**Background**

Factories feed their machines from overhead bus duct. Each machine needs its own fused disconnect that an electrician can add or move without rewiring. We need a fusible busway plug disconnect switch for our 600 V duct: it taps the bars, switches and fuses one machine, and is worked from the floor with a hook stick.

**Goals**

- 600 V AC, 60 Hz, three-phase three-wire plus earth; 60 A continuous; 10 kA fault current.
- Contacts open and close at a speed that does not depend on the operator.
- At most 100 N at the handle's eye; the handle and its drive survive 130 N there.
- The cover stays shut while the switch is on, and the switch stays off while the cover is open, unless a tester overrides it.
- With the cover open and the switch off, a 12 mm test finger reaches nothing live.
- Earth connects at least 3 mm of travel before the phases.
- The plug hangs by itself, clear of the bars, before it is pushed home.

**Constraints**

- Duct: 160 mm high over its rims, rims 12 mm deep. Phase bars 6.35 mm thick, one above another at 34 mm pitch; earth bar's lower face 59 mm above the middle phase. All front edges are level; contact is made 30 mm or more behind the duct's face.
- Fuses: class H, 60 A, 600 V; ferrules 27.0 x 16 mm, length 139.7 mm.
- Cable 14 to 2 AWG; 1 or 2 inch trade conduit.
- Hook stick needs a 16 mm eye; padlock shackle 7 mm.
- Clearance in air: 8 mm, our house rule.
- Room on the duct, cover shut, handle included: 650 mm long, 280 mm high, 300 mm out from the duct's face.
- Mass without fuses: 13 kg at most.
- Dry indoor use. The duct is dead while a plug is fitted.
- 1,500 a year; works cost below 250 dollars.

# The design

**What the brief loads**

Two loads from the brief size the steel; the clamp bolts add a third, for the guide straps. At 13 kg the plug weighs 128 N, and one hanger may carry all of it while the electrician finds the second. That bends its leg at the bolt hole, 42 mm from the hook, to 6 x 128 x 42 / (19 x 5²) = 68 of its 355 MPa. At the handle, 130 N on a 170 mm arm is 22.1 N m. Everything from the handle to the contacts may see that if something jams.

**Fuses in line with the switch**

Three poles at 43 mm pitch make a fuse block 114 mm wide and a switch base 124 mm wide at its deck. Side by side, with 45 mm for the switch mechanism, they take 283 mm, which is over the 280 mm allowed before I add walls. So I put them in line: lugs, fuses, switch, stabs. The box is 500 mm long, 228 mm high and 122 mm deep inside, and current runs straight along it. The lugs start 131 mm from the load end, which leaves room to bend the cable.

**Hanging it, then pushing it in**

Bolting alone would leave someone holding 13 kg overhead while lining up four contacts. Instead, two folded 5 mm straps straddle the duct with 161 mm between their legs. Each upper leg ends in a hook. With the hook behind the 12 mm rim and a hand keeping the box square, the plug stands 51 mm off; its longest stab reaches 49 mm. The guide legs reach 6 mm beyond the phase stabs, so they steer before anything touches.

The phase stabs are sprung U shapes whose lips accept a bar nearly 3 mm off centre. Earth is a single leaf that the bar bends by 2.5 mm. With the bar edges level and the plug square, earth leads by 5.7 mm, and by 4 mm with the guides' 0.5 mm play used the wrong way. Four screwdriver-tightened wedges then draw the plug against the duct.

The bolts of these wedges set the straps' thickness. At 2 N m a bolt pulls about 1.7 kN, 24 mm from the middle of a 4 mm back, and would bend the 34 mm wide strap to 6 x 1,700 x 24 / (34 x 4²) = 450 MPa, past the 355 MPa at which S355 yields. At 5 mm it is 6 x 1,700 x 23.5 / (34 x 5²) = 282 MPa, and the wedge's pull along the leg, at most 1,700 / tan 22° = 4.2 kN, adds 25. The extra millimetre comes off the contact depth; the hooks are 1 mm longer for it, which keeps the hung stabs 2 mm clear.

**Taking the hand out of the switching**

A handle linked straight to the blades is cheaper, but a slow hand would then draw a slow arc. I use an over-centre spring. The handle turns a hub and crank through 36 degrees. The crank rocks a bail, and a fork on the bail turns a cam. The fork is 22 mm wide on an 8 mm pin, so the cam can run ahead of the hand.

The cam turns 111 degrees and the rotor only 45, so 66 degrees are lost motion. On closing, dead centre comes at 63 degrees, before the cam touches the rotor's dog. On opening, it comes after 48 degrees, with the blades still home. The spring moves the blades both ways.

The spring is 2.8 mm wire, 24 mm outside, 14.6 N/mm. At dead centre it is squeezed from 44 to 23 mm: 21 x 14.6 = 307 N. Its shear stress is 8 x 307 x 21.2 / (pi x 2.8³) = 755 MPa, or about 900 with the correction for curvature (1.2).

The 22.1 N m gives 22,100 / 35 = 631 N at a handle stop. The off stop is met about 29 mm from the wall, so its 18 x 5 mm section sees 631 x 29 / 75 = 244 MPa. That is why the stops are 5 mm S355.

**Sixty amps through sprung metal**

The blades are 3 mm copper, moulded into the rotor. A sector of each blade never leaves its fuse-side jaw, so only one gap per pole arcs. The narrowest copper path is a jaw's two leaves: 2 x 11 x 0.8 = 17.6 mm², or 3.4 A/mm². Jaws and stabs are beryllium copper, silver plated, because they must conduct and stay springy. Fuse clips are tinned phosphor bronze backed by wire springs; each leaf rests 0.7 mm inside the ferrule's outline. The clips' end stops are 142 mm apart for a 139.7 mm fuse.

No current joint squeezes plastic. Straps, jaws and lugs are riveted or screwed metal to metal.

**Where the arc and the fingers go**

Each opening blade draws its arc through three notched steel plates in a moulded chute. The gas leaves through vents above a fibre cap, so it does not blow along the live line straps beneath. Silicone buffers stop the opening blades.

With the switch off, stabs and line jaws are still live. A red laminate plate, the cap and a lid over the stab wells cover them, and a cross wall in the base guards the jaws. Fibre barriers stand between the fuses' ends.

**Interlocks**

With the cover open, a sprung lever stands under the bail's tail and blocks it. A ramp on the closing cover pushes the lever aside; so can a tester's thumb. About 4 degrees after the handle leaves off, the bail stands over the cover's hook and holds it. Padlocks pass through 8 mm holes in the handle's ear and its off stop.

**Making 1,500 a year**

The cost aim rules out press tools for the enclosure: they would be spread over too few boxes. The box and load end are turret punched, the cover and brackets laser cut; the folded pieces need their holes clear of the bends. The box is 1.5 mm; its ends are 2.5 and 3 mm because they carry the hinges and the handle. The levers inside the box are laser-cut S355, zinc plated.

Moulds are worth paying for where one piece replaces many insulators. The load block, switch base, stab insulator, rotor and chutes are compression moulded in BMC; the first three have 0.6 degrees of draft and hollow backs. Flat fibre pieces come from steel-rule dies. One outer line strap, turned over, serves both outer phases. Jaws, clips and clamps are blanked; hub and pins are turned.

Screws, nuts, 3 mm rivets, washers, shims, hinge pins and bumpers are bought.

**Assembly**

Weld and paint the box. Rivet on the catch and earth stab. Screw in the load block with its straps, clips and lugs, then the switch base, stab insulator, line straps and chutes. The rotor goes in with its cam, spring and side frames; swinging the upper frame home compresses the spring. Covers, barriers and earth parts follow, then bail, interlock, hub, crank and handle, and last the clamps, cover and bumpers.

**Check against the brief**

- 60 A continuous: to be tested for temperature rise. I expect about 30 W in all, fuses included.
- 600 V and 10 kA: to be tested.
- Contact speed independent of the hand: to be tested. On opening, the cam has 18 degrees of run-up past dead centre before it moves the blades; on closing only 3, where friction could let a slow hand push them up to 17 of their 45 degrees, as the fork drives the cam 20 past dead centre. If it does, the cam's notch must meet the dog later.
- 100 N at the eye: estimated at 65 to 80 N, to be tested.
- 130 N at the eye: the off stop holds at 244 of its 355 MPa; the whole drive is to be tested.
- Interlocks: provided both ways; release angles to be tested.
- 12 mm finger: to be tested.
- Earth lead: 4 mm if the plug goes on square. Each degree that its foot leans in costs 93 x 0.0175 = 1.6 mm, so one degree leaves 2.4 mm and misses the 3 mm. The guides don't limit that lean: they stand 161 mm apart, and a rim is only √(160² + 12²) = 160.4 mm from corner to corner. So the prop below needs a second rest, just short of phase contact, that lets the foot in only once earth has connected; that order is to be tested.
- Hanging clear: missed without a hand. Held square, the stabs clear the duct by 2 mm, but the plug's mass lies in front of the hooks and swings its foot in. A fold-away prop must hold the foot off the duct until the plug is pushed home.
- Duct fit: met only if the plug lies flat on the duct: 161 mm over 160 mm, stabs at 34 mm pitch, phase contact about 31 mm behind the face. A rim with square corners would ride on the straps' 5 mm inside bends and cost nearly 3 mm of that. The 28 mm left would miss the 30 mm, so the corners are to be checked on the duct; if they are square, the stabs, guide legs and hooks must all grow by 3 mm, and the clamps' wedge faces must start 3 mm further from the box, or they would land on the rim instead of behind it.
- Fuses: met, 2.3 mm end play.
- Cable and conduit: met, 9 mm lug bores for the 7.4 mm of 2 AWG, with screws that close to 1.4 mm on the 1.6 mm of 14 AWG; 35 and 62 mm knockouts for 1 and 2 inch conduit.
- Hook stick and padlock: met, 20 mm eye where 16 is needed, and 8 mm holes for a 7 mm shackle.
- Clearance: 8.5 mm between the two sides of an open pole, with a rib between; the blade's own gap is 10.8 mm. The full path is to be measured.
- Room: met, 565 x 251 x 255 mm of the 650 x 280 x 300 allowed, with the cover shut and the handle at its furthest.
- Mass: met, about 11 kg of the 13 allowed.
- Indoor use: met; there are no seals.
- Volume: the processes suit 1,500 a year.
- Works cost: not costed; parts, moulds and labour must be priced against the 250 dollars before release.

Weak spots: nothing stops someone fitting the plug to a live duct, so the dead-duct rule matters. A latch worked by the bail must at least keep the plug from going on or coming off with the switch on. The snap spring is highly stressed: its wire grade must be chosen for the 900 MPa, and it needs a life test. Nothing limits the screwdriver at the clamp bolts, and 2 N m already takes the guide straps' bends to 307 of their 355 MPa, so about 2.3 N m would bend them for good. The fitting instructions must call for a torque-limiting screwdriver set to 2 N m, and tightening must be tested too. The barriers have to be pulled out to reach some mounting screws.

The model that follows still lacks these, and all three hold up its release:

- foot prop
- the prop's second rest, for the earth lead
- switch-off latch

design.py (build123d, millimetres) builds the pieces and their assembly, and ends with product, the parts list, where each made piece names the folder of its shop programs. Its other words: bodies: what moves as one, the first standing still; joins: how the copies of a body hold; joints: a tree, each at 0 in the pose drawn; stops: copies that meet at the end of a range; loops: pins that close a linkage; followers: pushed along until they touch; springs: their two ends; order: each copy with the way it comes from, and how far; show: about six seconds of the product at work; stands: false if it is held, hung or bolted down; mounted: what a wall, door or bench holds; comes_out: pulls right out; pushed: stays until it is moved on; bends: pressed aside as the other moves; yearly: how many are made in a year; spec: the ratings, loads, sizes and flows of such a product; tools: tool points with their payload. Part 1 of 2:

FILE: design.py
"""Places are given in the box's frame: x from the load end, y up from the lower wall, z out from the back wall.
Levers that lie level are sketched in (x, z); their angles run from x toward z."""
from math import asin, atan2, cos, degrees, dist, hypot, radians, sin, tan

from build123d import *


# Enclosure
LENGTH, HEIGHT, DEPTH = 500, 228, 122
SHEET, PLATE, STOUT, HEAVY, FLANGE = 1.5, 3, 4, 5, 14
END, LOAD_T = LENGTH + PLATE, 2.5  # the ends are thicker, for the handle and the hinges
M5, M5_CLEAR, CLINCH_HOLE, RIVET, RIVET_HOLE, PADLOCK, WASHER = 5, 5.5, 6.4, 3, 3.1, 8, 0.5
PLAY = 0.3
CENTRE, PITCH = 95, 43
POLES, WALLS = (-PITCH, 0, PITCH), (-PITCH / 2, PITCH / 2)
WINDOW = [(380, 38), (480, 38), (480, 131), (442, 131), (442, 152), (380, 152)]
SPARE_D = 4.2
SPARE = [(x, CENTRE + side * y) for x, y in ((100, 26), (186, 17), (219, 26), (236, 26), (253, 17)) for side in (-1, 1)]
SPARE += [(179, CENTRE + 26), (179, CENTRE - 26), (463, 9)]
KNOCKOUT, KNOCKOUT_AT = 35, (29, 46)  # 1 inch conduit
SHEARED, KNOCKOUT_TAB = 0.8, 4  # a slug is pushed out by this share of its thickness, and hangs on two tabs
END_KNOCKOUT, END_KNOCKOUT_Z = 62, 67
COVER_T = 2
HINGE_YS, HINGE_PIN, HINGE_W, KNUCKLE = (45, 183), 4, 60, 30
HINGE = (-LOAD_T - SHEET - HINGE_PIN / 2, DEPTH + COVER_T + (HINGE_PIN + PLAY) / 2)  # the cover folds back onto the load end
HINGE_WINDOW, DIMPLE, DIMPLE_OFF, DIMPLE_Z = (13, 25), (7.5, 3, 1.2), 27, 112
COVER_OPEN, COVER_BACK, COVER_RIM, COVER_GAP = 160, 112.5, 16, 2
COVER_END = END + COVER_GAP + COVER_T
HASP_Y, HASP_Z, HASP_W = 112, 96, 25
CATCH_Y, CATCH_T, CATCH_RIVETS, KEEPER_W = 158, 0.8, (47, 61), 10
HOOK_Y, HOOK_XS, RAMP_TIP = 11, (316.5, 357, 383), (330, 52)
BUMPERS, BUMPER_H = ((18, 105), (308, 90)), 15

# Duct: bars 6.35 thick at STAB_PITCH, the face of its earth bar EARTH_BAR above the middle, DUCT over its rims
DUCT, DUCT_RIM, STAB_PITCH, STAB_X, EARTH_BAR = 160, 12, 34, 396, 59
GUIDE_XS, GUIDE_W, GUIDE_REACH, HOOK_REACH, GUIDE_SPAN = (60, 356), 34, 55, 73, DUCT + 1
BOLT, BOLT_Z, CLAMP_LIFT, CLAMP_TRAVEL, CLAMP_W, WEDGE = 6, 26, 19.5, 10, 24, 22
CLAMP_SPRING = dict(wire=1.2, outer=16, active_coils=3.5, free_length=32, fitted_length=CLAMP_LIFT)

# Mouldings
DRAFT, FOOT, DECK, DECK_T, LINE_DECK = 0.6, 12, 29, 4.5, 16
BLOCK_X, BLOCK_HALF = (129, 174), 57
BASE_X, BASE_HALF, BASE_FLOOR, STEP_X = (271, 371), 62, 5, 316
CHUTE_X, CHUTE_W, CHUTE_BACK, ARC_ZS, VENT_ZS = (336, 357.5), 30.4, 2.5, (37, 42, 47), (54, 59)
CHUTE_DEEP, SHIELD_X, CHEEK_X, CHEEK_YS = CHUTE_X[1] - CHUTE_X[0] - CHUTE_BACK, 323, 367.5, (51.5, 55.5)
RED_X, RED_Z, RED_SCREW_X, CAP_Z, CAP_SCREWS = (330, 358), 67, 345, 50, ((394, -47.5), (394, 47.5))
RIB_OFF, RIB_END, BRIDGE_X, BRIDGE_Y, BRIDGE_Z = -5, 377, (409, 481), (-10, 32), 30
SILL_X, LID_X, NOSE_Z, WELL_YS = 387, 388.5, -10, ((-43.5, -22), (-14, 14), (22, 43.5))
BARRIER, BARRIER_XS, BARRIER_Z = (46, 42), (131, 254), 28
TONGUE_X, TONGUE_L = (20, 39.5), 6
BLOCK_SCREWS = [(142, WALLS[1]), (161, WALLS[0])]
BASE_SCREWS = [(x, y) for x in (282, 324) for y in WALLS]
INSULATOR_SCREWS = [(378, -64), (378, 64), (487, 3)]

# Current path
CLIP_XS, FERRULE, FUSE_STOP = (161, 283), 27, 10  # UL 248 class H
CLIP_T, CLIP_L, CLIP_GRIP, FUSE_Z, CLIP_WIRE = 1, 17, 0.7, 20, 1.5
STRAP_W, LINE_W, STRAP_SCREW_XS = 18, 14, (147.5, 297.5)
LUG_X, LUG, LUG_H, LUG_BORE, LUG_FLOOR, SET_SCREW = 137.5, 13, 28, 9, 12, 8  # 14 to 2 AWG
SET_SCREW_L, SET_SCREW_CORE, SET_SCREW_GAP, LUG_THREAD, LUG_DRILL = 16, 6.8, 1.4, 7.8, 9.2
JAW_XS, JAW_T, JAW_W, JAW_THROAT, JAW_FREE = (308, 330), 0.8, 11, 15.5, 2.5
STAB_T, CONTACT_FOOT, CONTACT_RIVETS = 1.6, 16, (-3.5, 3.5)
LINE_SCREW_XS, JOGGLE_X, SMALL_SCREW, LARGE_SCREW = (346, 382.5), (374, 382.5), 3.5, 4.2
EARTH_X, EARTH_YS, EARTH_TAIL_Y = 463, (190, 139), 129
EARTH_LUG_H, EARTH_FLOOR, EARTH_TONGUE, EARTH_BORE_X = 24, 7.5, 3.5, 12
EARTH_SCREW, EARTH_RIVET = (EARTH_X, EARTH_YS[0]), (468, 160)
EARTH_STAB_W, EARTH_ROOT_Y, EARTH_CROWN_Z, EARTH_PRESS = 18, 149, -45, 2.5

# Handle and linkage
HUB, HUB_D, JOURNAL_D, DISC, SPIGOT = (101, 58), 50, 32, 3, 6  # y, z
HUB_SCREW_R, HUB_SCREW_ANGLE = 11.5, 50
HANDLE_X, RING_D, WAVE = END + 19, 40, 2  # the handle passes a padlock in the cover's tab
CRANK_ANGLE, CRANK_R, BAR, THROW = 74, 113, 25, 36
HANDLE_ANGLE, HANDLE_R, EAR_R, EAR_W, EAR_H = -24, 170, 35, 18, 33
BAIL_PIVOT, BAIL_TILT, BAIL_R, BAIL_W, BAIL_GAP = (312, 15), 8, 102, 30, 1.8
BAIL_HOLE, M5_CLOSE, SHIM = 12, 5.2, 1.2
BAIL_SCREW_YS, BAIL_SPARE_YS = (67.5, 125.5), (101.5, 159.5)
LINK_ROOT, LINK_PIN, PIVOT_D, PIVOT_TAIL = (0, 59), (466, 88.5), 8, 6  # the pin stands back, so that its slot clears the crank's bend
NOSE, NOSE_R, LEDGE = (42.5, 55.5), 3, (-13, 49.5)
LEVER_PIVOT, LEVER_EDGE, LEVER_R, LEVER_HOLE, WALL_HOLE = (369, 26), 7, 77, (6, 43), (397, 18)
LEVER_GAP, TORSION_WIRE, TORSION_R, TORSION_HOLE = 3.3, 1.4, 9, 3.2

# Snap mechanism
AXIS, SHAFT, JOURNAL, END_PLAY = (310, 64), 16, 12, 0.8
ROTOR_THROW, CAM_THROW, DEAD_CENTRE = 45, 111, 63
BLADE_R, BLADE_EDGE, BLADE_HUB, BEVEL, BEVEL_FROM = 40, -14, 17, 12, (27.5, -17)
PIN, EYE, EYE_HOLE, SPRING_R = 6, 12, 6.2, 17.5
DRIVE_D, DRIVE_R, DRIVE_ANGLE, DOG_RS, DOG_SIDES, ARM_T = 8, 15, 149, (10.5, 19), (0.5, -10.5), 7
PIN_STEPS = [(9, 7), (PIN, EYE + 1)]
CAM_Y, GUIDE_Y, FRAME_YS = 172.5, 186, (27.5, 199.5)
FORK_GAP, PRONGS, PRONG_W = 3, ((-17, 56), (5, 58)), 6.5
POST_ANGLE, POST_R, SHOULDER, ROD, ROD_L, SEAT_L = -84, 53.5, 6.5, 6, 32, 26.5
FRAME_SCREW_XS, FRAME_SCREW_OFF = (315, 332), 15


def polar(r, angle, origin=(0, 0)):
    return origin[0] + r * cos(radians(angle)), origin[1] + r * sin(radians(angle))


def bearing(a, b):
    return degrees(atan2(b[1] - a[1], b[0] - a[0]))


def swung(point, angle, origin=(0, 0)):
    return polar(hypot(*point), bearing((0, 0), point) + angle, origin)


BAIL_TOP, FORK_Y = HEIGHT - BAIL_GAP, CAM_Y + FORK_GAP + HEAVY
LINK_AT, NOSE_AT = (swung(p, BAIL_TILT, BAIL_PIVOT) for p in (LINK_ROOT, NOSE))
LEVER_TILT = bearing(LEVER_PIVOT, NOSE_AT) - 90 - degrees(asin((LEVER_EDGE + NOSE_R) / dist(LEVER_PIVOT, NOSE_AT)))
TORSION_TIPS = (WALL_HOLE, swung(LEVER_HOLE, LEVER_TILT, LEVER_PIVOT))
CAM_PINS = (polar(DRIVE_R, DRIVE_ANGLE), polar(SPRING_R, POST_ANGLE + DEAD_CENTRE))
DRIVE_PIN, SPRING_PIN = (swung(p, 0, AXIS) for p in CAM_PINS)
POST = polar(POST_R, POST_ANGLE, AXIS)
STRUT, STRUT_ANGLE = dist(SPRING_PIN, POST), bearing(SPRING_PIN, POST)
SNAP_SPRING = dict(wire=2.8, outer=24, active_coils=4.5, free_length=44, fitted_length=STRUT - 2 * SHOULDER)
FRAME_SCREWS = [(x, y + side * FRAME_SCREW_OFF) for y, side in zip(FRAME_YS, (-1, 1)) for x in FRAME_SCREW_XS]
MOUNT_SCREWS = [(x, CENTRE + y) for x, y in BLOCK_SCREWS + BASE_SCREWS + INSULATOR_SCREWS]
CLINCH_NUTS = MOUNT_SCREWS + FRAME_SCREWS
STRAP_TOP = DECK + HEAVY
HEEL = (LUG / 2 + 0.2, 0.2 - SHEET)
EARTH_SECTION = [(-6, 0), (HEEL[0], 0), HEEL, (EARTH_BORE_X + LUG / 2, HEEL[1]), (EARTH_BORE_X + LUG / 2, EARTH_LUG_H),
                 (EARTH_BORE_X - LUG / 2, EARTH_LUG_H), (EARTH_BORE_X - LUG / 2, EARTH_TONGUE), (-6, EARTH_TONGUE)]
FROM_BASE, FLIP = (Align.CENTER, Align.CENTER, Align.MIN), Rot(180, 0, 0)


def outline(*points):
    """A face through (x, y) or (x, y, corner radius)."""
    with BuildSketch() as face:
        Polygon(*[p[:2] for p in points])
        for x, y, r in (p for p in points if len(p) == 3):
            fillet(face.vertices().sort_by_distance((x, y, 0))[0], r)
    return face.face()


def panel(x0, x1, y0, y1, *radius):
    (x0, x1), (y0, y1) = sorted((x0, x1)), sorted((y0, y1))
    return outline(*[(x, y, *radius) for x, y in ((x0, y0), (x1, y0), (x1, y1), (x0, y1))])


def discs(d, points):
    return [Pos(*p) * Face(Wire.make_circle(d / 2)) for p in points]


def strip(t, *points):
    """The section of a bent strip: its middle runs through (x, y) or (x, y, inside radius)."""
    at = [Vector(p[:2]) for p in points]
    normals = [(b - a).normalized().rotate(Axis.Z, 90) for a, b in zip(at, at[1:])]
    sides = {1: [], -1: []}
    for p, v, m, n in zip(points, at, normals[:1] + normals, normals + normals[-1:]):
        for side, corners in sides.items():
            corner = v + (m + n) * (side * t / 2 / (1 + m.dot(n)))
            corners.append((corner.X, corner.Y, *[r + t * (m.cross(n).Z * side < 0) for r in p[2:]]))
    return outline(*sides[-1], *sides[1][::-1])


def both_sides(*half):
    return [(-p[0], *p[1:]) for p in half[::-1]] + list(half)


def flange(a, b, t, leg):
    """A flange folded up from the edge a-b of a plate on z = 0 that lies to its left; leg is sketched about the edge's middle."""
    with BuildPart() as part:
        with BuildSketch(Plane.YZ):
            with Locations((0, 2 * t)):
                Circle(2 * t)
                Circle(t, mode=Mode.SUBTRACT)
            add(panel(-2 * t, 0, 0, 2 * t), mode=Mode.INTERSECT)
        extrude(amount=dist(a, b) / 2, both=True)
        with BuildSketch(Plane.XZ.offset(t)):
            add(leg)
        extrude(amount=t)
    return Pos((Vector(a) + Vector(b)) / 2) * Rot(0, 0, bearing(a, b)) * part.part


def pad(faces, z0, z1, taper=0, mode=Mode.ADD):
    """Extrudes faces from z0 to z1 in the part being built; with a taper they narrow toward z1."""
    for face in faces if isinstance(faces, list) else faces.faces():
        solid = extrude(face, abs(z1 - z0), dir=(0, 0, 1), taper=taper, mode=Mode.PRIVATE)
        add(Pos(0, 0, z0) * (solid if z1 > z0 else solid.mirror(Plane.XY)), mode=mode)


def pocket(faces, z0, z1, taper=0):
    pad(faces, z0, z1, taper, Mode.SUBTRACT)


def pierce(plane, faces, reach):
    """Cuts faces, sketched on plane, through the part being built, to reach on either side."""
    extrude([plane * face for face in faces], reach, both=True, mode=Mode.SUBTRACT)


def tube(outer, bore, length):
    with BuildPart() as part:
        Cylinder(outer / 2, length, align=FROM_BASE)
        Hole(bore / 2)
    return part.part


def stud(steps, tail, grip, blank):
    """Steps (diameter, length) above z = 0, and below it a tail that is riveted over grip; blank: before riveting."""
    spread, head = 1.5, 0.3 * tail
    with BuildPart() as part:
        pad(discs(tail, [(0, 0)]), 0, -grip - (head * spread**2 if blank else 0))
        if not blank:
            pad(discs(spread * tail, [(0, 0)]), -grip, -grip - head)
        z = 0
        for d, length in steps:
            pad(discs(d, [(0, 0)]), z, z + length)
            z += length
    return part.part


# ---- Enclosure

def knockout(plane, d, t):
    """Shears a slug along the plane's z out of the sheet being built; its rim breaks away but for the tabs."""
    slug, step = discs(d, [(0, 0)])[0], SHEARED * t
    crack = discs(d + 0.2, [(0, 0)])[0] - slug - panel(-KNOCKOUT_TAB / 2, KNOCKOUT_TAB / 2, -d, d)
    extrude(plane * slug, t + step)
    extrude(plane * slug, step, mode=Mode.SUBTRACT)
    extrude([plane * face for face in crack.faces()], t, dir=plane.z_dir, mode=Mode.SUBTRACT)


def make_box():
    t, inset = SHEET, SHEET + 0.5
    mitre, back, side = FLANGE - t, HEIGHT / 2 - inset, (DEPTH - inset) / 2
    back_leg = outline(*both_sides((back - mitre, FLANGE + t), (back, 2 * t)))
    side_leg = outline((-side, 2 * t), (side, 2 * t), (side, FLANGE + t), (mitre - side, FLANGE + t))
    flanges = [Pos(0, 0, -t) * flange((2 * t, HEIGHT - inset), (2 * t, inset), t, back_leg),
               Pos(0, -t, 0) * Rot(-90, 0, 0) * flange((2 * t, -inset), (2 * t, -DEPTH), t, side_leg)]
    flanges.append(flanges[1].mirror(Plane.XZ.offset(-HEIGHT / 2)))
    with BuildPart() as box:
        with BuildSketch(Plane.YZ.offset(2 * t)):
            add(strip(t, (-t / 2, DEPTH), (-t / 2, -t / 2, t), (HEIGHT + t / 2, -t / 2, t), (HEIGHT + t / 2, DEPTH)))
        extrude(amount=LENGTH - 4 * t)
        add(flanges)
        mirror(flanges, Plane.YZ.offset(LENGTH / 2))
        pocket([outline(*WINDOW)] + discs(SPARE_D, SPARE) + discs(CLINCH_HOLE, CLINCH_NUTS), 0, -t)
        pocket(discs(M5_CLOSE, [EARTH_SCREW]) + discs(RIVET_HOLE, [EARTH_RIVET]), 0, -t)
        pierce(Plane.XZ, discs(TORSION_HOLE, [WALL_HOLE]) + discs(PIVOT_TAIL + 0.1, [LEVER_PIVOT]), t)
        pierce(Plane.XZ, discs(M5_CLOSE, [BAIL_PIVOT]), HEIGHT + t)
        for y, out in ((0, -1), (HEIGHT, 1)):
            knockout(Plane((KNOCKOUT_AT[0], y, KNOCKOUT_AT[1]), (1, 0, 0), (0, out, 0)), KNOCKOUT, t)
    return box.part


def make_load_end():
    length, width, high = DIMPLE
    with BuildPart() as end:
        with BuildSketch():
            add(panel(-SHEET, DEPTH, -SHEET, HEIGHT + SHEET))
            with Locations([(DIMPLE_Z, y) for y in HINGE_YS]):
                Rectangle(*HINGE_WINDOW, mode=Mode.SUBTRACT)
        extrude(amount=LOAD_T)
        with BuildSketch(mode=Mode.PRIVATE) as dimples:
            with Locations([(DIMPLE_Z, y + side * DIMPLE_OFF) for y in HINGE_YS for side in (-1, 1)]):
                RectangleRounded(length + 2 * high, width + 2 * high, 2 * high)
        pad(dimples.sketch, LOAD_T, LOAD_T + high, 45)
        pocket(dimples.sketch, 0, high, 45)
        knockout(Plane((END_KNOCKOUT_Z, HEIGHT / 2, 0)), END_KNOCKOUT, LOAD_T)
    return end.part


def make_line_end():
    with BuildPart() as end:
        pad(panel(-SHEET, DEPTH, -SHEET, HEIGHT + SHEET), 0, PLATE)
        pocket(discs(JOURNAL_D + PLAY, [HUB[::-1]]) + discs(RIVET_HOLE, [(z, CATCH_Y) for z in CATCH_RIVETS]), 0, PLATE)
    return end.part


def knuckle(t, bore, leg):
    """The section of a curl of 270 degrees about the origin; its leg runs along +z on the -x side."""
    r = bore / 2
    with BuildSketch() as curl:
        Circle(r + t)
        Circle(r, mode=Mode.SUBTRACT)
        add(panel(-bore - t, 0, 0, bore + t), mode=Mode.SUBTRACT)
        add(panel(-r - t, -r, 0, leg))
    return Plane.XZ * curl.face()


def make_hinge_leaf():  # it also closes the load end's window
    with BuildPart() as leaf:
        extrude(knuckle(SHEET, HINGE_PIN, 36), HINGE_W / 2, both=True)
        Box(12, KNUCKLE + 1, 12, mode=Mode.SUBTRACT)
    return leaf.part


def make_cover():
    """Lies on its outer face, with the hinge under the origin."""
    t, bore = COVER_T, HINGE_PIN + PLAY
    x0, x1, y = t / 2 - HINGE[0] - LOAD_T, COVER_END - HINGE[0] - 2 * t, HEIGHT / 2 + COVER_GAP
    corners = [(x0, -y), (x1, -y), (x1, y), (x0, y)]
    hasp_x, hasp_y = LENGTH - HINGE[0] - PLATE / 2, HEIGHT / 2 - HASP_Y
    with BuildPart() as cover:
        pad(outline(*corners), 0, t)
        for a, b in zip(corners, corners[1:]):
            a, b = polar(0.5, bearing(a, b), a), polar(-0.5, bearing(a, b), b)
            add(flange(a, b, t, outline(*both_sides((dist(a, b) / 2, COVER_RIM, 3), (dist(a, b) / 2, 2 * t)))))
        for hinge_y in HINGE_YS:
            extrude(Pos(0, HEIGHT / 2 - hinge_y, -bore / 2) * Rot(0, 90, 0) * knuckle(t, bore, x0), KNUCKLE / 2, both=True)
        pocket(panel(hasp_x - 3.5, x1 + 2 * t, hasp_y - HASP_W / 2 - 2, hasp_y + HASP_W / 2 + 2), 0, 3 * t)
        pocket(panel(0, BUMPERS[0][0] + 15, -HEIGHT, HEIGHT), 11, COVER_RIM)  # the rim passes the bumper
    return cover.part


def make_cover_hook():
    """As the cover shuts, its ramp turns the interlock lever off the bail; 4 degrees of the handle bring the bail over its lip."""
    t, (tip, root, end), edge = PLATE, HOOK_XS, DEPTH - 2 * PLATE
    lip = [(root, 100.5, 1.5), (335, 109, 30), (tip, 111.5, 1.5), (tip, 98, 3)]
    with BuildPart() as hook:
        pad(outline((*RAMP_TIP, 3), (end, edge), (root, edge), *lip), 0, -t)
        add(FLIP * flange((root, -edge), (end, -edge), t, outline(*both_sides(((end - root) / 2, 30, 3), ((end - root) / 2, 2 * t)))))
    return hook.part


def make_padlock_tab():
    with BuildPart() as hasp:
        pad(outline((0, -HASP_W / 2), (50, -HASP_W / 2, 8), (50, HASP_W / 2, 8), (0, HASP_W / 2)), 0, PLATE)
        pocket(discs(PADLOCK, [(38, 0)]), 0, PLATE)
    return hasp.part


def make_catch():  # a leaf whose window snaps over the cover's keeper
    t, r = CATCH_T, 4 * CATCH_T
    out, top = COVER_END - END + 0.5 + t / 2, DEPTH + 2 * COVER_T + 0.5
    lip = (out, top + 5)
    with BuildPart() as catch:
        section = strip(t, (t / 2, CATCH_RIVETS[0] - 7), (t / 2, 70, r), (out, 100, r), (*lip, r), polar(14, 60, lip))
        extrude(Plane.XZ * section, KEEPER_W, both=True)
        window = panel(-KEEPER_W / 2 - 1.5, KEEPER_W / 2 + 1.5, DEPTH, top)
        pierce(Plane.YZ, [window] + discs(RIVET_HOLE, [(0, z) for z in CATCH_RIVETS]), 2 * out)
    return catch.part


def make_catch_keeper():
    with BuildPart() as keeper:
        pad(panel(-30, 3.5, -KEEPER_W / 2, KEEPER_W / 2, 1), 0, COVER_T)
    return keeper.part


# ---- Hangers

def make_guide_strap():
    """The upper leg ends in a hook, which carries the plug with its stabs clear of the duct; notches in the legs guide the clamps."""
    t, leg, tip = HEAVY, (GUIDE_SPAN + HEAVY) / 2, HEAVY / 2 - HOOK_REACH
    with BuildPart() as strap:
        section = strip(t, (-leg, -GUIDE_REACH), (-leg, -t / 2, t), (leg, -t / 2, t), (leg, tip, t), (leg - 17, tip))
        extrude(Plane.YZ * section, GUIDE_W / 2, both=True)
        near, far = CLAMP_W / 2 + 0.5 - BOLT_Z, -CLAMP_W / 2 - 0.2 - BOLT_Z
        notches = [panel(k * (GUIDE_W / 2 - PLATE - 0.5), k * GUIDE_W, far, near) for k in (-1, 1)]
        pierce(Plane.XZ, notches + discs(BOLT + 2, [(0, -BOLT_Z)]), DUCT)
    return strap.part


def make_clamp():
    """Its legs wedge between the duct's rim and the notches' ends, and grip after 6 of their travel; a screwdriver gives the 2 N m."""
    t, leg, tip = PLATE, (GUIDE_W - PLATE) / 2, 0.5 - CLAMP_LIFT - HEAVY
    toe = (HEAVY + DUCT_RIM + 2 - BOLT_Z, tip)
    with BuildPart() as clamp:
        extrude(Plane.XZ * strip(t, *both_sides((leg, t / 2, t), (leg, tip))), CLAMP_W / 2, both=True)
        pierce(Plane.YZ, [outline(toe, (-CLAMP_W / 2, tip + (toe[0] + CLAMP_W / 2) / tan(radians(WEDGE))), (-CLAMP_W / 2, tip))], GUIDE_W)
        Hole(BOLT / 2 + 0.5)
    return clamp.part


def coil(spring):
    return tube(spring["outer"], spring["outer"] - 2 * spring["wire"], spring["fitted_length"])


def make_clamp_spring():
    return coil(CLAMP_SPRING)


# ---- Insulation; the middle pole lies on y = 0

def deck_cores(x0, x1, half, screws):
    with BuildPart() as cores:
        with BuildSketch(mode=Mode.PRIVATE) as plan:
            add(panel(x0 + 3, x1 - 3, 4 - half, half - 4))
            add([panel(x0, x1, y - 4, y + 4) for y in WALLS] + discs(17, screws), mode=Mode.SUBTRACT)
        pad(plan.sketch, 0, DECK - DECK_T, DRAFT)
    return cores.part


def clip_deck(x0, x1, half, screws, barrier_x):
    """A deck for three fuse clips, cored from behind, with two slotted ribs; tapered pockets grip the barriers' tongues."""
    with BuildPart() as deck:
        pad(panel(x0, x1, -half, half, 2), 0, DECK, DRAFT)
        pad([panel(x0 + 1, x1 - 1, y - 4, y + 4) for y in WALLS], DECK, STRAP_TOP + 2, DRAFT)
        add(deck_cores(x0, x1, half, screws), mode=Mode.SUBTRACT)
        pocket([panel(x0 - 1, barrier_x + BARRIER[0] + 0.5, y - 0.9, y + 0.9) for y in WALLS], STRAP_TOP + 2, BARRIER_Z, DRAFT)
        pocket([Pos(barrier_x, y) * panel(*TONGUE_X, -SHEET / 2, SHEET / 2) for y in WALLS], BARRIER_Z, BARRIER_Z - TONGUE_L - 0.5, DRAFT)
    return deck.part


def screw_wells(points, top):
    pocket(discs(10.5 + (top - FOOT) * 0.02, points), top, FOOT, DRAFT)
    pocket(discs(M5 + 1, points), FOOT, 0, DRAFT)


def pilots(d, points, top, deep):
    """For thread-cutting screws; a relief keeps the mouth from chipping."""
    pocket(discs(round(0.9 * d, 1), points), top, top - deep, DRAFT)
    pocket(discs(d + PLAY, points), top, top - 1, DRAFT)


def plate_keys(x, half, length):
    """The pointed ribs that enter the red plate's edge, or their notches."""
    return [Pos(x, y + RIB_OFF) * outline((0, -half), (length, 0, 0.55 * half), (0, half)) for y in WALLS]


def at_poles(x):
    return [(x, y) for y in POLES]


def make_load_block():
    with BuildPart() as block:
        add(clip_deck(*BLOCK_X, BLOCK_HALF, BLOCK_SCREWS, BARRIER_XS[0]))
        cheeks = [panel(LUG_X - 6, LUG_X + 6, y + k * (LUG / 2 + PLAY), y + k * 12) for y in POLES for k in (-1, 1)]
        pad(cheeks, DECK, STRAP_TOP + 3, DRAFT)  # they keep the lugs from turning
        screw_wells(BLOCK_SCREWS, STRAP_TOP + 2)
        holes = discs(10.5, at_poles(LUG_X)) + discs(M5_CLEAR, at_poles(STRAP_SCREW_XS[0]) + at_poles(CLIP_XS[0]))
        pocket(holes, DECK, DECK - DECK_T, DRAFT)
    return block.part


def make_switch_base():
    (x0, x1), half, low, high, channel = BASE_X, BASE_HALF, 50, CAP_Z + 6, LINE_W / 2 + 0.8
    front, rear, wall_x = CHUTE_X[0] - PLAY, CHUTE_X[1] + PLAY, BARRIER_XS[1] + BARRIER[0] + 0.5
    walls = [(y - 6, y + 6) for y in WALLS] + [(-half, 3.5 - half), (half - 3.5, half)]
    crest, toe = (swung((r, BLADE_EDGE), -ROTOR_THROW, AXIS) for r in (23.5, 29.5))
    with BuildPart() as base:
        add(clip_deck(x0, STEP_X, half, BASE_SCREWS[:2], BARRIER_XS[1]))
        # A saddle beside the cam takes the fork's push off the rotor
        with BuildPart():
            pad(panel(AXIS[0] - 15.5, AXIS[0] + 19, half - 9.5, half + 2), 0, RED_Z, DRAFT)
            add(deck_cores(x0, STEP_X, half, BASE_SCREWS[:2]), mode=Mode.SUBTRACT)
            r = SHAFT / 2 + PLAY
            pierce(Plane.XZ, discs(2 * r, [AXIS]) + [panel(AXIS[0] - r, AXIS[0] + r, AXIS[1], RED_Z)], 2 * half)
        pad(panel(STEP_X - 2.5, x1, -half, half), 0, BASE_FLOOR, DRAFT)
        pad([panel(STEP_X - 2, x1, y - 6, y + 6) for y in POLES], 0, LINE_DECK, DRAFT)
        # Arc chambers: the cross wall before the chutes keeps a finger off the line jaws, and the rotor's rims straddle the phase walls
        pad([panel(STEP_X - 2.5, rear + 1, *y) for y in walls] + discs(17, BASE_SCREWS[2:]), 0, low, DRAFT)
        pad([panel(wall_x, STEP_X, y - 4, y + 4) for y in WALLS], DECK, AXIS[1] - SHAFT / 2 - END_PLAY, DRAFT)
        pad([panel(SHIELD_X, rear + 1, *y) for y in walls] + [panel(SHIELD_X, front, -half, half)], 0, RED_Z, DRAFT)
        pad(plate_keys(RED_X[0] + PLAY, 2.5, 7), RED_Z, RED_Z + PLATE)
        pad([panel(rear, x1, -half, half)] + [panel(x1 - 2, RIB_END, y + RIB_OFF - 3, y + RIB_OFF + 3) for y in WALLS], 0, high, DRAFT)
        pocket([panel(SHIELD_X - 1, x1 + 1, y - channel, y + channel) for y in POLES], RED_Z, LINE_DECK, DRAFT)
        pocket([panel(CHEEK_X - 1.2, x1 + 1, k * (CHEEK_YS[0] - 2), k * (CHEEK_YS[1] + 1.2)) for k in (-1, 1)], high, 0, DRAFT)
        pocket([panel(rear + 3, x1 + 1, y - 1, y + 3) for y in WALLS], high, high - 12, DRAFT)
        # The slope of a rib between the jaws stops the closed blade
        with BuildPart():
            pad([panel(STEP_X + 0.2, toe[0] + 0.5, y - 6, y + 6) for y in POLES], 0, crest[1] - 1, DRAFT)
            pad([panel(STEP_X - 2, toe[0] + 0.5, y - 6, y + 6) for y in POLES], 0, DECK - 1, DRAFT)
            pierce(Plane.XZ, [outline(crest, polar(10, -ROTOR_THROW, crest), polar(10, 0, crest))], half)
        screw_wells(BASE_SCREWS, RED_Z)
        pocket(discs(M5_CLEAR, at_poles(STRAP_SCREW_XS[1]) + at_poles(CLIP_XS[1])), DECK, DECK - DECK_T, DRAFT)
        for x, z in zip(JAW_XS, (DECK, LINE_DECK)):
            pocket([panel(x - 6.7, x + 6.7, y - 3.3, y + 3.3, 3) for y in POLES], z, z - 2.2, DRAFT)
        pilots(SMALL_SCREW, at_poles(LINE_SCREW_XS[0]), LINE_DECK, 11)
        pilots(LARGE_SCREW, [(RED_SCREW_X, y) for y in WALLS], RED_Z, 12)
    return base.part


def stab_wells():
    return [panel(SILL_X, STAB_X + 9.5, *y) for y in WELL_YS]


def insulator_cores():
    with BuildPart() as cores:
        pad(panel(BRIDGE_X[0] + 1, BRIDGE_X[1] - 4, BRIDGE_Y[0] + 4, BRIDGE_Y[1] - 4, 3), 0, BRIDGE_Z - 4, DRAFT)
        pad(stab_wells(), NOSE_Z, LINE_DECK, DRAFT)
    return cores.part


def make_stab_insulator():
    x0, x1, half, sill, (y0, y1) = RIB_END + 1, BRIDGE_X[0], 52, SILL_X, BRIDGE_Y
    entry = outline((x0 - 1, 22), (sill + 1, 22), (sill + 1, 43.5), (sill - 1, 43.5), (x0 - 1, CHEEK_YS[0]))
    ear = outline((372, 54), (x0 + 2, 54), (x0 + 2, 50), (402, 50), (392, 70), (372, 70))
    with BuildPart() as insulator:
        pad(outline((x0, -55), (392, -half), (x1, -half), (x1, half), (392, half), (x0, 55)), 0, CAP_Z, DRAFT)
        pad(panel(sill - 4, x1, -half + 4, half - 4, 2), 0, NOSE_Z, DRAFT)  # the nose enters the duct's outlet
        pad([ear, ear.rotate(Axis.X, 180)], 0, FOOT, DRAFT)
        # The bridge over the window, with its toothed ledges
        pad(panel(x1 - 2, BRIDGE_X[1], y0, y1), 0, BRIDGE_Z, DRAFT)
        pad(discs(10, [(450, 0)]), BRIDGE_Z, BRIDGE_Z + 2, DRAFT)
        teeth = [panel(a, b, y0 - 11, y0 + 2) for a, b in ((426, 439), (447, 464))]
        pad(teeth + [panel(426, 492, y0 - 4, y0 + 2), panel(474, 492, y0 - 11, y1), panel(437, 492, y1 - 2, y1 + 17)], 0, FOOT, DRAFT)
        add(insulator_cores(), mode=Mode.SUBTRACT)
        pocket(panel(EARTH_X - 7.5, EARTH_X + 7.5, y1 + 0.2, y1 + 5), FOOT, 0, DRAFT)
        pocket(stab_wells() + [entry, entry.rotate(Axis.X, 180), panel(x0 - 1, sill + 1, *WELL_YS[1])], CAP_Z, LINE_DECK, DRAFT)
        pocket(panel(LID_X - 0.5, x1 + 1, -half - 3, half + 3), CAP_Z, CAP_Z - SHEET, DRAFT)
        # Fins lap the base's ribs between the phases, and cheeks wall the outer straps off from the screws
        pad([panel(BASE_X[1] + 0.6, x0 + 2, y + RIB_OFF + 3.6, y + RIB_OFF + 7.2) for y in WALLS], 0, CAP_Z, DRAFT)
        pad([panel(CHEEK_X, x0 + 2, k * CHEEK_YS[0], k * CHEEK_YS[1]) for k in (-1, 1)], 0, CAP_Z, DRAFT)
        screw_wells(INSULATOR_SCREWS, BRIDGE_Z)
        pilots(SMALL_SCREW, [(LINE_SCREW_XS[1], k * STAB_PITCH) for k in (-1, 0, 1)], LINE_DECK, 11)
        pilots(SMALL_SCREW, CAP_SCREWS, CAP_Z - SHEET, 12)
        pilots(LARGE_SCREW, [(EARTH_X, EARTH_YS[1] - CENTRE)], FOOT, FOOT)
    return insulator.part


def make_red_plate():
    with BuildPart() as plate:
        with BuildSketch():
            add(panel(*RED_X, -60, 60))
            with Locations(at_poles(RED_X[0])):
                SlotOverall(22, 7, mode=Mode.SUBTRACT)
            add(discs(4.6, [(RED_SCREW_X, y) for y in WALLS]) + plate_keys(RED_X[0], 3, 13.5), mode=Mode.SUBTRACT)
        extrude(amount=PLATE)
    return plate.part


def make_grey_cap():
    with BuildPart() as cap:
        with BuildSketch():
            add([panel(BASE_X[1], 399, -53, 53)] + [panel(RED_X[1] + 0.5, BASE_X[1], y - LINE_W / 2, y + LINE_W / 2) for y in POLES])
            add([panel(BASE_X[1], RIB_END, y + RIB_OFF - 3, y + RIB_OFF + 3) for y in WALLS], mode=Mode.SUBTRACT)
            add(discs(3.8, CAP_SCREWS), mode=Mode.SUBTRACT)
        extrude(amount=SHEET)
    return cap.part


def make_well_lid():  # the insulator's top is a piece of its own, so that the stabs go in
    with BuildPart() as lid:
        pad(panel(LID_X, BRIDGE_X[0] - 0.5, -51.5, 51.5), 0, -SHEET)
        pocket(discs(3.8, CAP_SCREWS), 0, -SHEET)
    return lid.part


def make_barrier():
    with BuildPart() as barrier:
        pad([panel(0, BARRIER[0], 0, BARRIER[1], 2), panel(*TONGUE_X, -TONGUE_L, TONGUE_L, 1.5)], -SHEET / 2, SHEET / 2)
    return barrier.part


def make_arc_chute():
    """Lies on its back; x runs up from the back wall. It vents above the grey cap, clear of the line straps."""
    x0, x1, half, deep = BASE_FLOOR, RED_Z - 0.2, CHUTE_W / 2, CHUTE_X[1] - CHUTE_X[0]
    with BuildPart() as chute:
        pad(panel(x0, x1, -half, half), 0, deep, DRAFT)
        grooves = [panel(z - 0.25, z + SHEET + 0.25, -12.5, 12.5) for z in ARC_ZS] + [panel(RED_Z - PLATE + 0.3, x1 + 1, -12.5, 12.5)]
        pocket([panel(x0 - 1, x1 + 1, 5 - half, half - 5)] + grooves, deep, CHUTE_BACK, DRAFT)
        vents = [panel(z, z + 3, -7, 7) for z in VENT_ZS]
        pocket([panel(x0 - 1, LINE_DECK + PLATE + 0.5, -7.5, 7.5)] + vents, CHUTE_BACK, 0, DRAFT)
    return chute.part


def make_arc_plate():  # the gas rises through the notch in its back edge
    with BuildPart() as plate:
        pad(outline(*both_sides((3, 5, 2), (3, 12, 2), (6, CHUTE_DEEP, 1), (12, CHUTE_DEEP, 1), (12, 0, 1), (8, 0, 0.8), (8, 2, 0.8))), 0, SHEET)
    return plate.part


def make_buffer():  # pinched between chute and red plate, it takes the opening blade's blow
    with BuildPart() as buffer:
        pad(outline(*both_sides((4, CHUTE_DEEP - 5, 2), (4, CHUTE_DEEP, 1), (12, CHUTE_DEEP, 1), (12, 0, 1))), 0, -PLATE)
    return buffer.part


# ---- Current path: stab, line strap, jaw, blade, wiping jaw, fuse strap, clip, the user's fuse, clip, load strap, lug

def spring_contact(t, width, side, throat, gap, lip):
    """A U whose leaves close to gap at the height throat, and flare from there."""
    r, neck = 2 * t, (gap + t) / 2
    leaf = [(side, t / 2, r), (neck, throat - 1.5, r), (neck, throat + 1.5, r), polar(lip, 60, (neck, throat + 1.5))]
    with BuildPart() as contact:
        extrude(Plane.YZ * strip(t, *both_sides(*leaf)), width / 2, both=True)
        if width < CONTACT_FOOT:
            pad(panel(-CONTACT_FOOT / 2, CONTACT_FOOT / 2, -3.8, 3.8, 1), 0, t)
        pocket(discs(RIVET_HOLE, [(x, 0) for x in CONTACT_RIVETS]), 0, t)
    return contact.part


def make_stab():  # at rest; the duct's bar spreads it to 6.35
    return spring_contact(STAB_T, CONTACT_FOOT, 8, 55, 1, 11)


def make_jaw():  # as the blade spreads it, with 16 N on each leaf
    return spring_contact(JAW_T, JAW_W, 7.2, JAW_THROAT, PLATE, 3.5)


def line_strap(joggle):
    bend = [(JOGGLE_X[0], 0), (JOGGLE_X[1], joggle)] if joggle else []
    with BuildPart() as strap:
        pad(strip(LINE_W, (JAW_XS[1] - CONTACT_FOOT / 2, 0), *bend, (STAB_X + 8.5, joggle)), -PLATE / 2, PLATE / 2)
        with Locations([(x + off, y) for x, y in ((JAW_XS[1], 0), (STAB_X, joggle)) for off in CONTACT_RIVETS]):
            Hole(RIVET_HOLE / 2)
        with Locations(*zip(LINE_SCREW_XS, (0, joggle))):
            Hole(2.1)
    return strap.part


def make_middle_line_strap():
    return line_strap(0)


def make_outer_line_strap():
    return line_strap(PITCH - STAB_PITCH)


def make_blade(blank=False):
    """Its back shows in the red plate's slot when open; the sector stays in the wiping jaw. blank: before it is bevelled."""
    top, back = RED_Z - PLATE - AXIS[1], RED_Z + 2.5 - AXIS[1]
    with BuildPart() as blade:
        with BuildSketch():
            add(outline((0, BLADE_EDGE), (BLADE_R, BLADE_EDGE, 4), (BLADE_R, top, 1), (28.5, top), (28.5, back, 2), (0, back)))
            Circle(11)
            with BuildSketch():
                Circle(BLADE_HUB)
                add(panel(-9, BLADE_HUB, -BLADE_HUB, 0), mode=Mode.INTERSECT)
            with BuildSketch(mode=Mode.SUBTRACT):  # two flats key it in the rotor
                Circle(SHAFT / 2 - 0.5)
                Rectangle(SHAFT - 3, SHAFT, mode=Mode.INTERSECT)
        extrude(amount=PLATE / 2, both=True)
        if not blank:  # the edge that enters the line jaw
            apex = (BEVEL_FROM[1], 0)
            with BuildSketch(Plane.YZ.offset(BEVEL_FROM[0])):
                add([outline(apex, polar(10, k * BEVEL, apex), polar(PLATE, k * 90, apex)) for k in (-1, 1)])
            extrude(amount=BLADE_R, mode=Mode.SUBTRACT)
    return blade.part


def make_fuse_strap():
    with BuildPart() as strap:
        pad(panel(CLIP_XS[1] - 10, JAW_XS[0] + CONTACT_FOOT / 2, -STRAP_W / 2, STRAP_W / 2, 1.5), 0, HEAVY)
        pocket(discs(M5, [(CLIP_XS[1], 0), (STRAP_SCREW_XS[1], 0)]) + discs(RIVET_HOLE, [(JAW_XS[0] + x, 0) for x in CONTACT_RIVETS]), 0, HEAVY)
    return strap.part


def make_load_strap():
    with BuildPart() as strap:
        pad([panel(LUG_X + 7.5, CLIP_XS[0] + 10, -STRAP_W / 2, STRAP_W / 2, 1.5), panel(LUG_X - 7, CLIP_XS[0], -LUG / 2, LUG / 2, 1.5)], 0, HEAVY)
        pocket(discs(M5, [(CLIP_XS[0], 0), (STRAP_SCREW_XS[0], 0)]) + discs(M5_CLEAR, [(LUG_X, 0)]), 0, HEAVY)
    return strap.part


def make_fuse_clip():
    """At rest: each leaf stands CLIP_GRIP inside the ferrule."""
    t, r, under, over = CLIP_T, FERRULE / 2, 38, 17
    apex = polar((r + t / 2) / cos(radians(under + over) / 2), (over - under) / 2, (-CLIP_GRIP, FUSE_Z))
    waist, neck, edge = polar(10.5, -90 - under, apex), polar(9.5, 90 + over, apex), FUSE_STOP - 3 * t
    leaf = [(10, t / 2, 2 * t), (*waist, 2 * t), (*apex, r), (*neck, 2 * t), polar(6, 65, neck)]
    with BuildPart() as clip:
        extrude(Plane.YZ.offset(edge) * strip(t, *both_sides(*leaf)), CLIP_L, dir=(-1, 0, 0))
        extrude(Plane.XZ * strip(t, (0, t / 2), (FUSE_STOP + t / 2, t / 2, 3 * t), (FUSE_STOP + t / 2, 13)), 4, both=True)
        pocket(discs(M5_CLEAR, [(0, 0)]) + [panel(-1.5, 1.5, 6 * k, 16 * k) for k in (-1, 1)], 0, 5)
        pocket(panel(-1.5, 1.5, -FERRULE, FERRULE), FUSE_Z + 1, 2 * FUSE_Z)
    return clip.part


def wire_path(radius, points):
    with BuildLine(mode=Mode.PRIVATE) as path:
        FilletPolyline(*points, radius=radius)
    return path.wire()


def clip_spring_path():
    """Round the screw's head, out through the leaves' slots and up their backs."""
    y, z = FERRULE / 2 - CLIP_GRIP + CLIP_T + CLIP_WIRE / 2 - 0.2, CLIP_T + CLIP_WIRE / 2
    half = [(-6, 4, z), (0, 7, z), (0, y, z), (0, y, FUSE_Z + 4)]
    return wire_path(2 * CLIP_WIRE, [(a, -b, c) for a, b, c in half[::-1]] + half)


def bent_wire(d, path):
    with BuildPart() as part:
        with BuildSketch(Plane(path @ 0, z_dir=path % 0)):
            Circle(d / 2)
        sweep(path=path)
    return part.part


def make_clip_spring():
    return bent_wire(CLIP_WIRE, clip_spring_path())


def wire_seat(x, floor, top):
    """A lug's bore, which faces the load end, and the set screw's thread in its roof; its floor stays whole."""
    pierce(Plane.YZ.offset(x), discs(LUG_BORE, [(0, floor + LUG_BORE / 2)]), LUG)
    pocket(discs(SET_SCREW, [(x, 0)]), floor + LUG_BORE / 2, top)


def make_lug():
    with BuildPart() as lug:
        Box(LUG, LUG, LUG_H, align=FROM_BASE)
        wire_seat(0, LUG_FLOOR, LUG_H)
        pocket(discs(M5, [(0, 0)]), 0, LUG_THREAD)
        pocket(discs(M5 - 0.8, [(0, 0)]), 0, LUG_DRILL)
    return lug.part


def make_earth_lug():  # its heel lies against the strap's edge, so that it cannot turn
    with BuildPart() as lug:
        extrude(Plane.XZ * outline(*EARTH_SECTION), LUG / 2, both=True)
        wire_seat(EARTH_BORE_X, EARTH_FLOOR, EARTH_LUG_H)
        Hole(M5_CLEAR / 2)
    return lug.part


def make_earth_strap():
    """From a bare patch of the back wall over the insulator's ledge, and down into its slot."""
    t, y, top = SHEET, EARTH_TAIL_Y, FOOT + SHEET / 2
    with BuildPart() as strap:
        section = strip(t, (EARTH_YS[0] + LUG / 2, t / 2), (180, t / 2, t), (175, top, t), (y, top, t), (y, 0))
        extrude(Plane.YZ * section, LUG / 2, both=True)
        pocket(discs(M5_CLEAR, [(0, hole) for hole in EARTH_YS]), 0, FOOT + t)
    return strap.part


def make_earth_stab():
    """Behind the back wall, on the lug's screw. At rest; the duct's earth bar, which it meets first, bends it by EARTH_PRESS."""
    t, z, r = STAB_T, -SHEET - STAB_T / 2, 2 * STAB_T
    crown = [(CENTRE + EARTH_BAR + EARTH_PRESS - t / 2, EARTH_CROWN_Z + k * 1.5, r) for k in (1, -1)]
    with BuildPart() as stab:
        section = strip(t, (EARTH_YS[0] + 8, z), (EARTH_ROOT_Y, z, r), *crown, polar(10, -120, crown[1]))
        extrude(Plane.YZ.offset((EARTH_X + EARTH_RIVET[0]) / 2) * section, EARTH_STAB_W / 2, both=True)
        pocket(discs(M5_CLEAR, [EARTH_SCREW]) + discs(RIVET_HOLE, [EARTH_RIVET]), 0, 2 * z)
    return stab.part


# ---- Snap mechanism

def rotor_body():
    """z runs down from the middle pole; the rims lengthen the creepage and set the blades to the jaws, and an arm carries the dog."""
    cam, lower = CENTRE - CAM_Y + HEAVY + END_PLAY, CENTRE - FRAME_YS[0] - END_PLAY
    top, bottom, arm, dog = CENTRE - FRAME_YS[1] - PLATE - 2, lower + PLATE + 3, cam + ARM_T, cam - HEAVY
    r, j, cone = SHAFT / 2, (JOURNAL - PLAY) / 2, 0.1
    rims = [p for y in WALLS for z in (y - 6, y + 6) for p in ((r, z - 2), (12, z - 1.8), (12, z + 1.8), (r, z + 2))]
    with BuildPart() as rotor:
        with BuildSketch(Plane.XZ):
            add(outline((0, top - cone), (j, top, 1), (j, cam), (r, cam), *rims, (r, lower), (j, lower), (j, bottom, 1), (0, bottom + cone)))
        revolve()
        section = Plane.XZ * outline((0, cam), (-DOG_RS[0], cam), (-DOG_RS[0], dog), (-DOG_RS[1], dog), (-DOG_RS[1], arm), (0, arm))
        for side in DOG_SIDES:
            extrude(section, abs(side), dir=(0, side, 0), taper=1)
    return rotor.part


def rotor_blades():
    blade = make_blade()
    return [Pos(0, 0, z) * blade for z in POLES]


def make_rotor():
    with BuildPart() as rotor:
        add(rotor_body())
        add(rotor_blades(), mode=Mode.SUBTRACT)
    return rotor.part


def make_cam():
    """Its notch takes up the dog 3 degrees past dead centre on closing, and 18 past it, with a blow, on opening."""
    lost, rim, near, far = CAM_THROW - ROTOR_THROW, -DOG_RS[1] - 1, DOG_SIDES[0] + 0.1, DOG_SIDES[1] - 0.1
    notch = [(rim, near, 1), (0, near), swung((0, far), lost), (*swung((rim, far), lost), 1)]
    with BuildPart() as cam:
        pad([outline(*notch, (24, -14, 8), (24, 2, 8), (rim, 19, 6))] + discs(2 * DOG_RS[0] - 1.5, [(0, 0)]), 0, HEAVY)
        pocket(discs(JOURNAL + 0.2, [(0, 0)]) + discs(PIVOT_TAIL + 0.1, CAM_PINS), 0, HEAVY)
    return cam.part


def make_drive_pin(blank=False):
    return stud([(DRIVE_D, FORK_GAP + HEAVY + 2.5)], PIVOT_TAIL, HEAVY, blank)


def make_cam_pin(blank=False):
    return stud(PIN_STEPS, PIVOT_TAIL, HEAVY, blank)


def make_cam_sleeve():
    return tube(JOURNAL + 3, JOURNAL, FRAME_YS[1] - CAM_Y - END_PLAY)


def strut_end(stem, length):
    """An eye about the origin, a collar and spigot for the snap spring, and a stem."""
    with BuildPart() as end:
        for d, z0, z1 in ((EYE, -SHOULDER, SHOULDER), (23, SHOULDER - 1.5, SHOULDER), (18, SHOULDER, SHOULDER + 2), (stem, SHOULDER, length)):
            pad(discs(d, [(0, 0)]), z0, z1)
        pierce(Plane.YZ, discs(EYE_HOLE, [(0, 0)]), EYE)
    return end.part


def make_spring_guide():
    return strut_end(ROD - 0.2, ROD_L)


def make_spring_seat():  # the guide's stem slides in it
    with BuildPart() as seat:
        add(strut_end(ROD + 4, SEAT_L))
        pocket(discs(ROD, [(0, 0)]), 0, SEAT_L)
    return seat.part


def make_snap_spring():
    return coil(SNAP_SPRING)


def make_spring_post(blank=False):
    return stud(PIN_STEPS, PIVOT_TAIL, PLATE, blank)


def side_frame():
    x0, x1 = FRAME_SCREW_XS[0] - 8, FRAME_SCREW_XS[1] + 6
    x, z = AXIS
    with BuildPart() as frame:
        pad(outline((x0, 2 * PLATE), (x1, 2 * PLATE), (x1, 16, 5), (x + 11, z + 12, 9), (x - 13, z + 12, 9), (x0, 16, 5)), 0, PLATE)
        add(flange((x0, 2 * PLATE), (x1, 2 * PLATE), PLATE, panel((x0 - x1) / 2, (x1 - x0) / 2, 2 * PLATE, FRAME_SCREW_OFF + 7)))
        pierce(Plane.XZ, discs(M5_CLEAR, [(screw, FRAME_SCREW_OFF) for screw in FRAME_SCREW_XS]), PLATE)
        pocket(discs(JOURNAL, [AXIS]), 0, PLATE)
    return frame.part


def make_lower_frame():
    return side_frame()


def make_upper_frame():
    with BuildPart() as frame:
        add(side_frame().mirror(Plane.XY))
        pocket(discs(PIVOT_TAIL + 0.1, [POST]), 0, -PLATE)
    return frame.part


# ---- Handle and linkage

def hub_screws(angle):
    return [polar(r, HUB_SCREW_ANGLE - angle) for r in (-HUB_SCREW_R, HUB_SCREW_R)]


def make_handle():  # with an eye for the hook stick and an ear for a padlock
    t, a, b = HEAVY, (EAR_R + EAR_W / 2, BAR / 2), (EAR_R - EAR_W / 2, BAR / 2)
    with BuildPart() as handle:
        pad([panel(0, HANDLE_R, -BAR / 2, BAR / 2)] + discs(RING_D, [(0, 0), (HANDLE_R, 0)]), 0, -t)
        add(FLIP * flange(a, b, t, outline(*both_sides((EAR_W / 2, EAR_H, 3), (EAR_W / 2, 2 * t)))))
        pocket(discs(20, [(HANDLE_R, 0)]) + discs(M5 + PLAY, hub_screws(HANDLE_ANGLE)), 0, -t)
        pierce(Plane.XZ, discs(PADLOCK, [(EAR_R, EAR_W / 2 - EAR_H)]), BAR)
    return handle.part


def make_handle_stop():
    t, high = HEAVY, HANDLE_X - END + EAR_H
    with BuildPart() as stop:
        extrude(Plane.YZ * strip(t, (t / 2, -high), (t / 2, -t / 2, t), (25, -t / 2)), EAR_W / 2, both=True)
        fillet(stop.edges().filter_by(Axis.Y).group_by(Axis.Z)[0], 3)
        pierce(Plane.XZ, discs(PADLOCK, [(0, EAR_W / 2 - high)]), t)
    return stop.part


def make_hub():
    with BuildPart() as hub:
        pad(discs(HUB_D, [(0, 0)]), 0, DISC)
        pad(discs(SPIGOT, [(0, 0)]), DISC, 15)
        pad(discs(JOURNAL_D, [(0, 0)]), 0, LENGTH - HANDLE_X)
        with Locations(hub_screws(0)):
            Hole((M5 + PLAY) / 2)
    return hub.part


def make_hub_ring():
    return tube(RING_D, JOURNAL_D + 1, HANDLE_X - END - WAVE)


def make_crank():
    edge, half = CRANK_R - 2 * PLATE, BAR / 2
    with BuildPart() as crank:
        pad(outline((-20, -half, 2), (edge, -half), (edge, half), (-20, half, 2)), 0, PLATE)
        add(flange((edge, -half), (edge, half), PLATE, outline(*both_sides((half, 41, 3), (half, 2 * PLATE)))))
        pocket(discs(SPIGOT + PLAY, [(0, 0)]) + discs(M5 + PLAY, hub_screws(CRANK_ANGLE)), 0, PLATE)
        with BuildSketch(Plane.YZ.offset(CRANK_R)):
            add(panel(-PIVOT_D / 2 - 1.5, PIVOT_D / 2 + 1.5, 9.2, 36.5, 3))
        extrude(amount=-PLATE, mode=Mode.SUBTRACT)
    return crank.part


def make_link():
    reach = dist(LINK_AT, LINK_PIN)
    with BuildPart() as link:
        pad(panel(-BAIL_W / 2, reach + 11, -BAR / 2, BAR / 2, 2), 0, PLATE)
        pocket(discs(PIVOT_TAIL + 0.1, [(reach, 0)]), 0, PLATE)
    return link.part


def make_link_pin(blank=False):
    return stud([(12, 2.5), (PIVOT_D, 16)], PIVOT_TAIL, PLATE, blank)


def make_bail():
    """About its pivots; z runs down from the upper leg. The nose of the lower leg's tail stands over the interlock lever's ledge."""
    t, half, span, root = STOUT, BAIL_W / 2, HEIGHT - 2 * BAIL_GAP, BAIL_R - 20
    u, under, over = NOSE[0], NOSE[1] - NOSE_R, NOSE[1] + NOSE_R
    leg = [(half, root), (-half, root), (-half, 41), (-10, -10, 8), (10, -10, 8), (half, 23, 3)]
    tail = [(27, 23, 6), (36, under, 2), (u, under), (u, over), (28, over, 8), (half, 48, 3)]
    with BuildPart() as bail:
        section = strip(t, (root, t / 2), (BAIL_R - t / 2, t / 2, t), (BAIL_R - t / 2, span - t / 2, t), (root, span - t / 2))
        extrude(Plane.YZ * section, half, both=True)
        pad(outline(*leg), 0, t)
        pad([outline(*leg, *tail)] + discs(2 * NOSE_R, [NOSE]), span - t, span)
        Hole(BAIL_HOLE / 2)
        pierce(Plane.XZ, discs(M5 + PLAY, [(0, BAIL_TOP - y) for y in BAIL_SCREW_YS + BAIL_SPARE_YS]), BAIL_R)
    return bail.part

def make_drive_plate():
    """Its face z = 0 lies under the bail; y runs down from the box's lower wall, so that all of it is negative."""
    t, tab, edge, face = HEAVY, 22, 12.5, BAIL_R - STOUT
    y0, y1, middle = 2 * t - FORK_Y, 8 - BAIL_SCREW_YS[0], (edge - BAIL_W / 2) / 2
    # The fork is so wide that the cam flies from dead centre to either stop, wherever the hand is; a prong shows beside the bail
    (a, long), (b, short), crotch = *((x, face - r) for x, r in PRONGS), 28.5
    fork = outline((-BAIL_W / 2, 2 * t), (edge, 2 * t), (b + PRONG_W, short, 3), (b, short, 0.5), (b, crotch, 2), (a, crotch, 2),
                   (a, long, 0.5), (a - PRONG_W, long, 3), (a - PRONG_W, crotch - 3, 5), (-BAIL_W / 2, 3 * t, 3))
    with BuildPart() as plate:
        pad(panel(-BAIL_W / 2, edge, y0, y1), 0, t)
        add(flange((-BAIL_W / 2, y0), (edge, y0), t, Pos(-middle, 0) * fork))
        for y in (-BAIL_SCREW_YS[1] - 8, y1 - tab):
            add(flange((edge, y), (edge, y + tab), t, panel(-tab / 2, tab / 2, 2 * t, 23)))
        pocket(discs(M5, [(0, -y) for y in BAIL_SCREW_YS]) + discs(M5_CLEAR, [(0, -BAIL_SPARE_YS[0])]), 0, t)
    return plate.part


def make_bail_pivot():  # a tapped shoulder bush, screwed on from outside the wall
    length = BAIL_GAP + STOUT + 1
    with BuildPart() as pivot:
        add([tube(BAIL_HOLE - PLAY, M5, length), Pos(0, 0, length) * tube(16, M5, 2)])
    return pivot.part


def make_pivot_rivet(blank=False):
    return stud([(PIVOT_D, LEVER_GAP + PLATE + PLAY), (14, 2)], PIVOT_TAIL, SHEET, blank)


def make_pivot_spacer():
    return tube(14, PIVOT_D + 1, LEVER_GAP - 0.1)
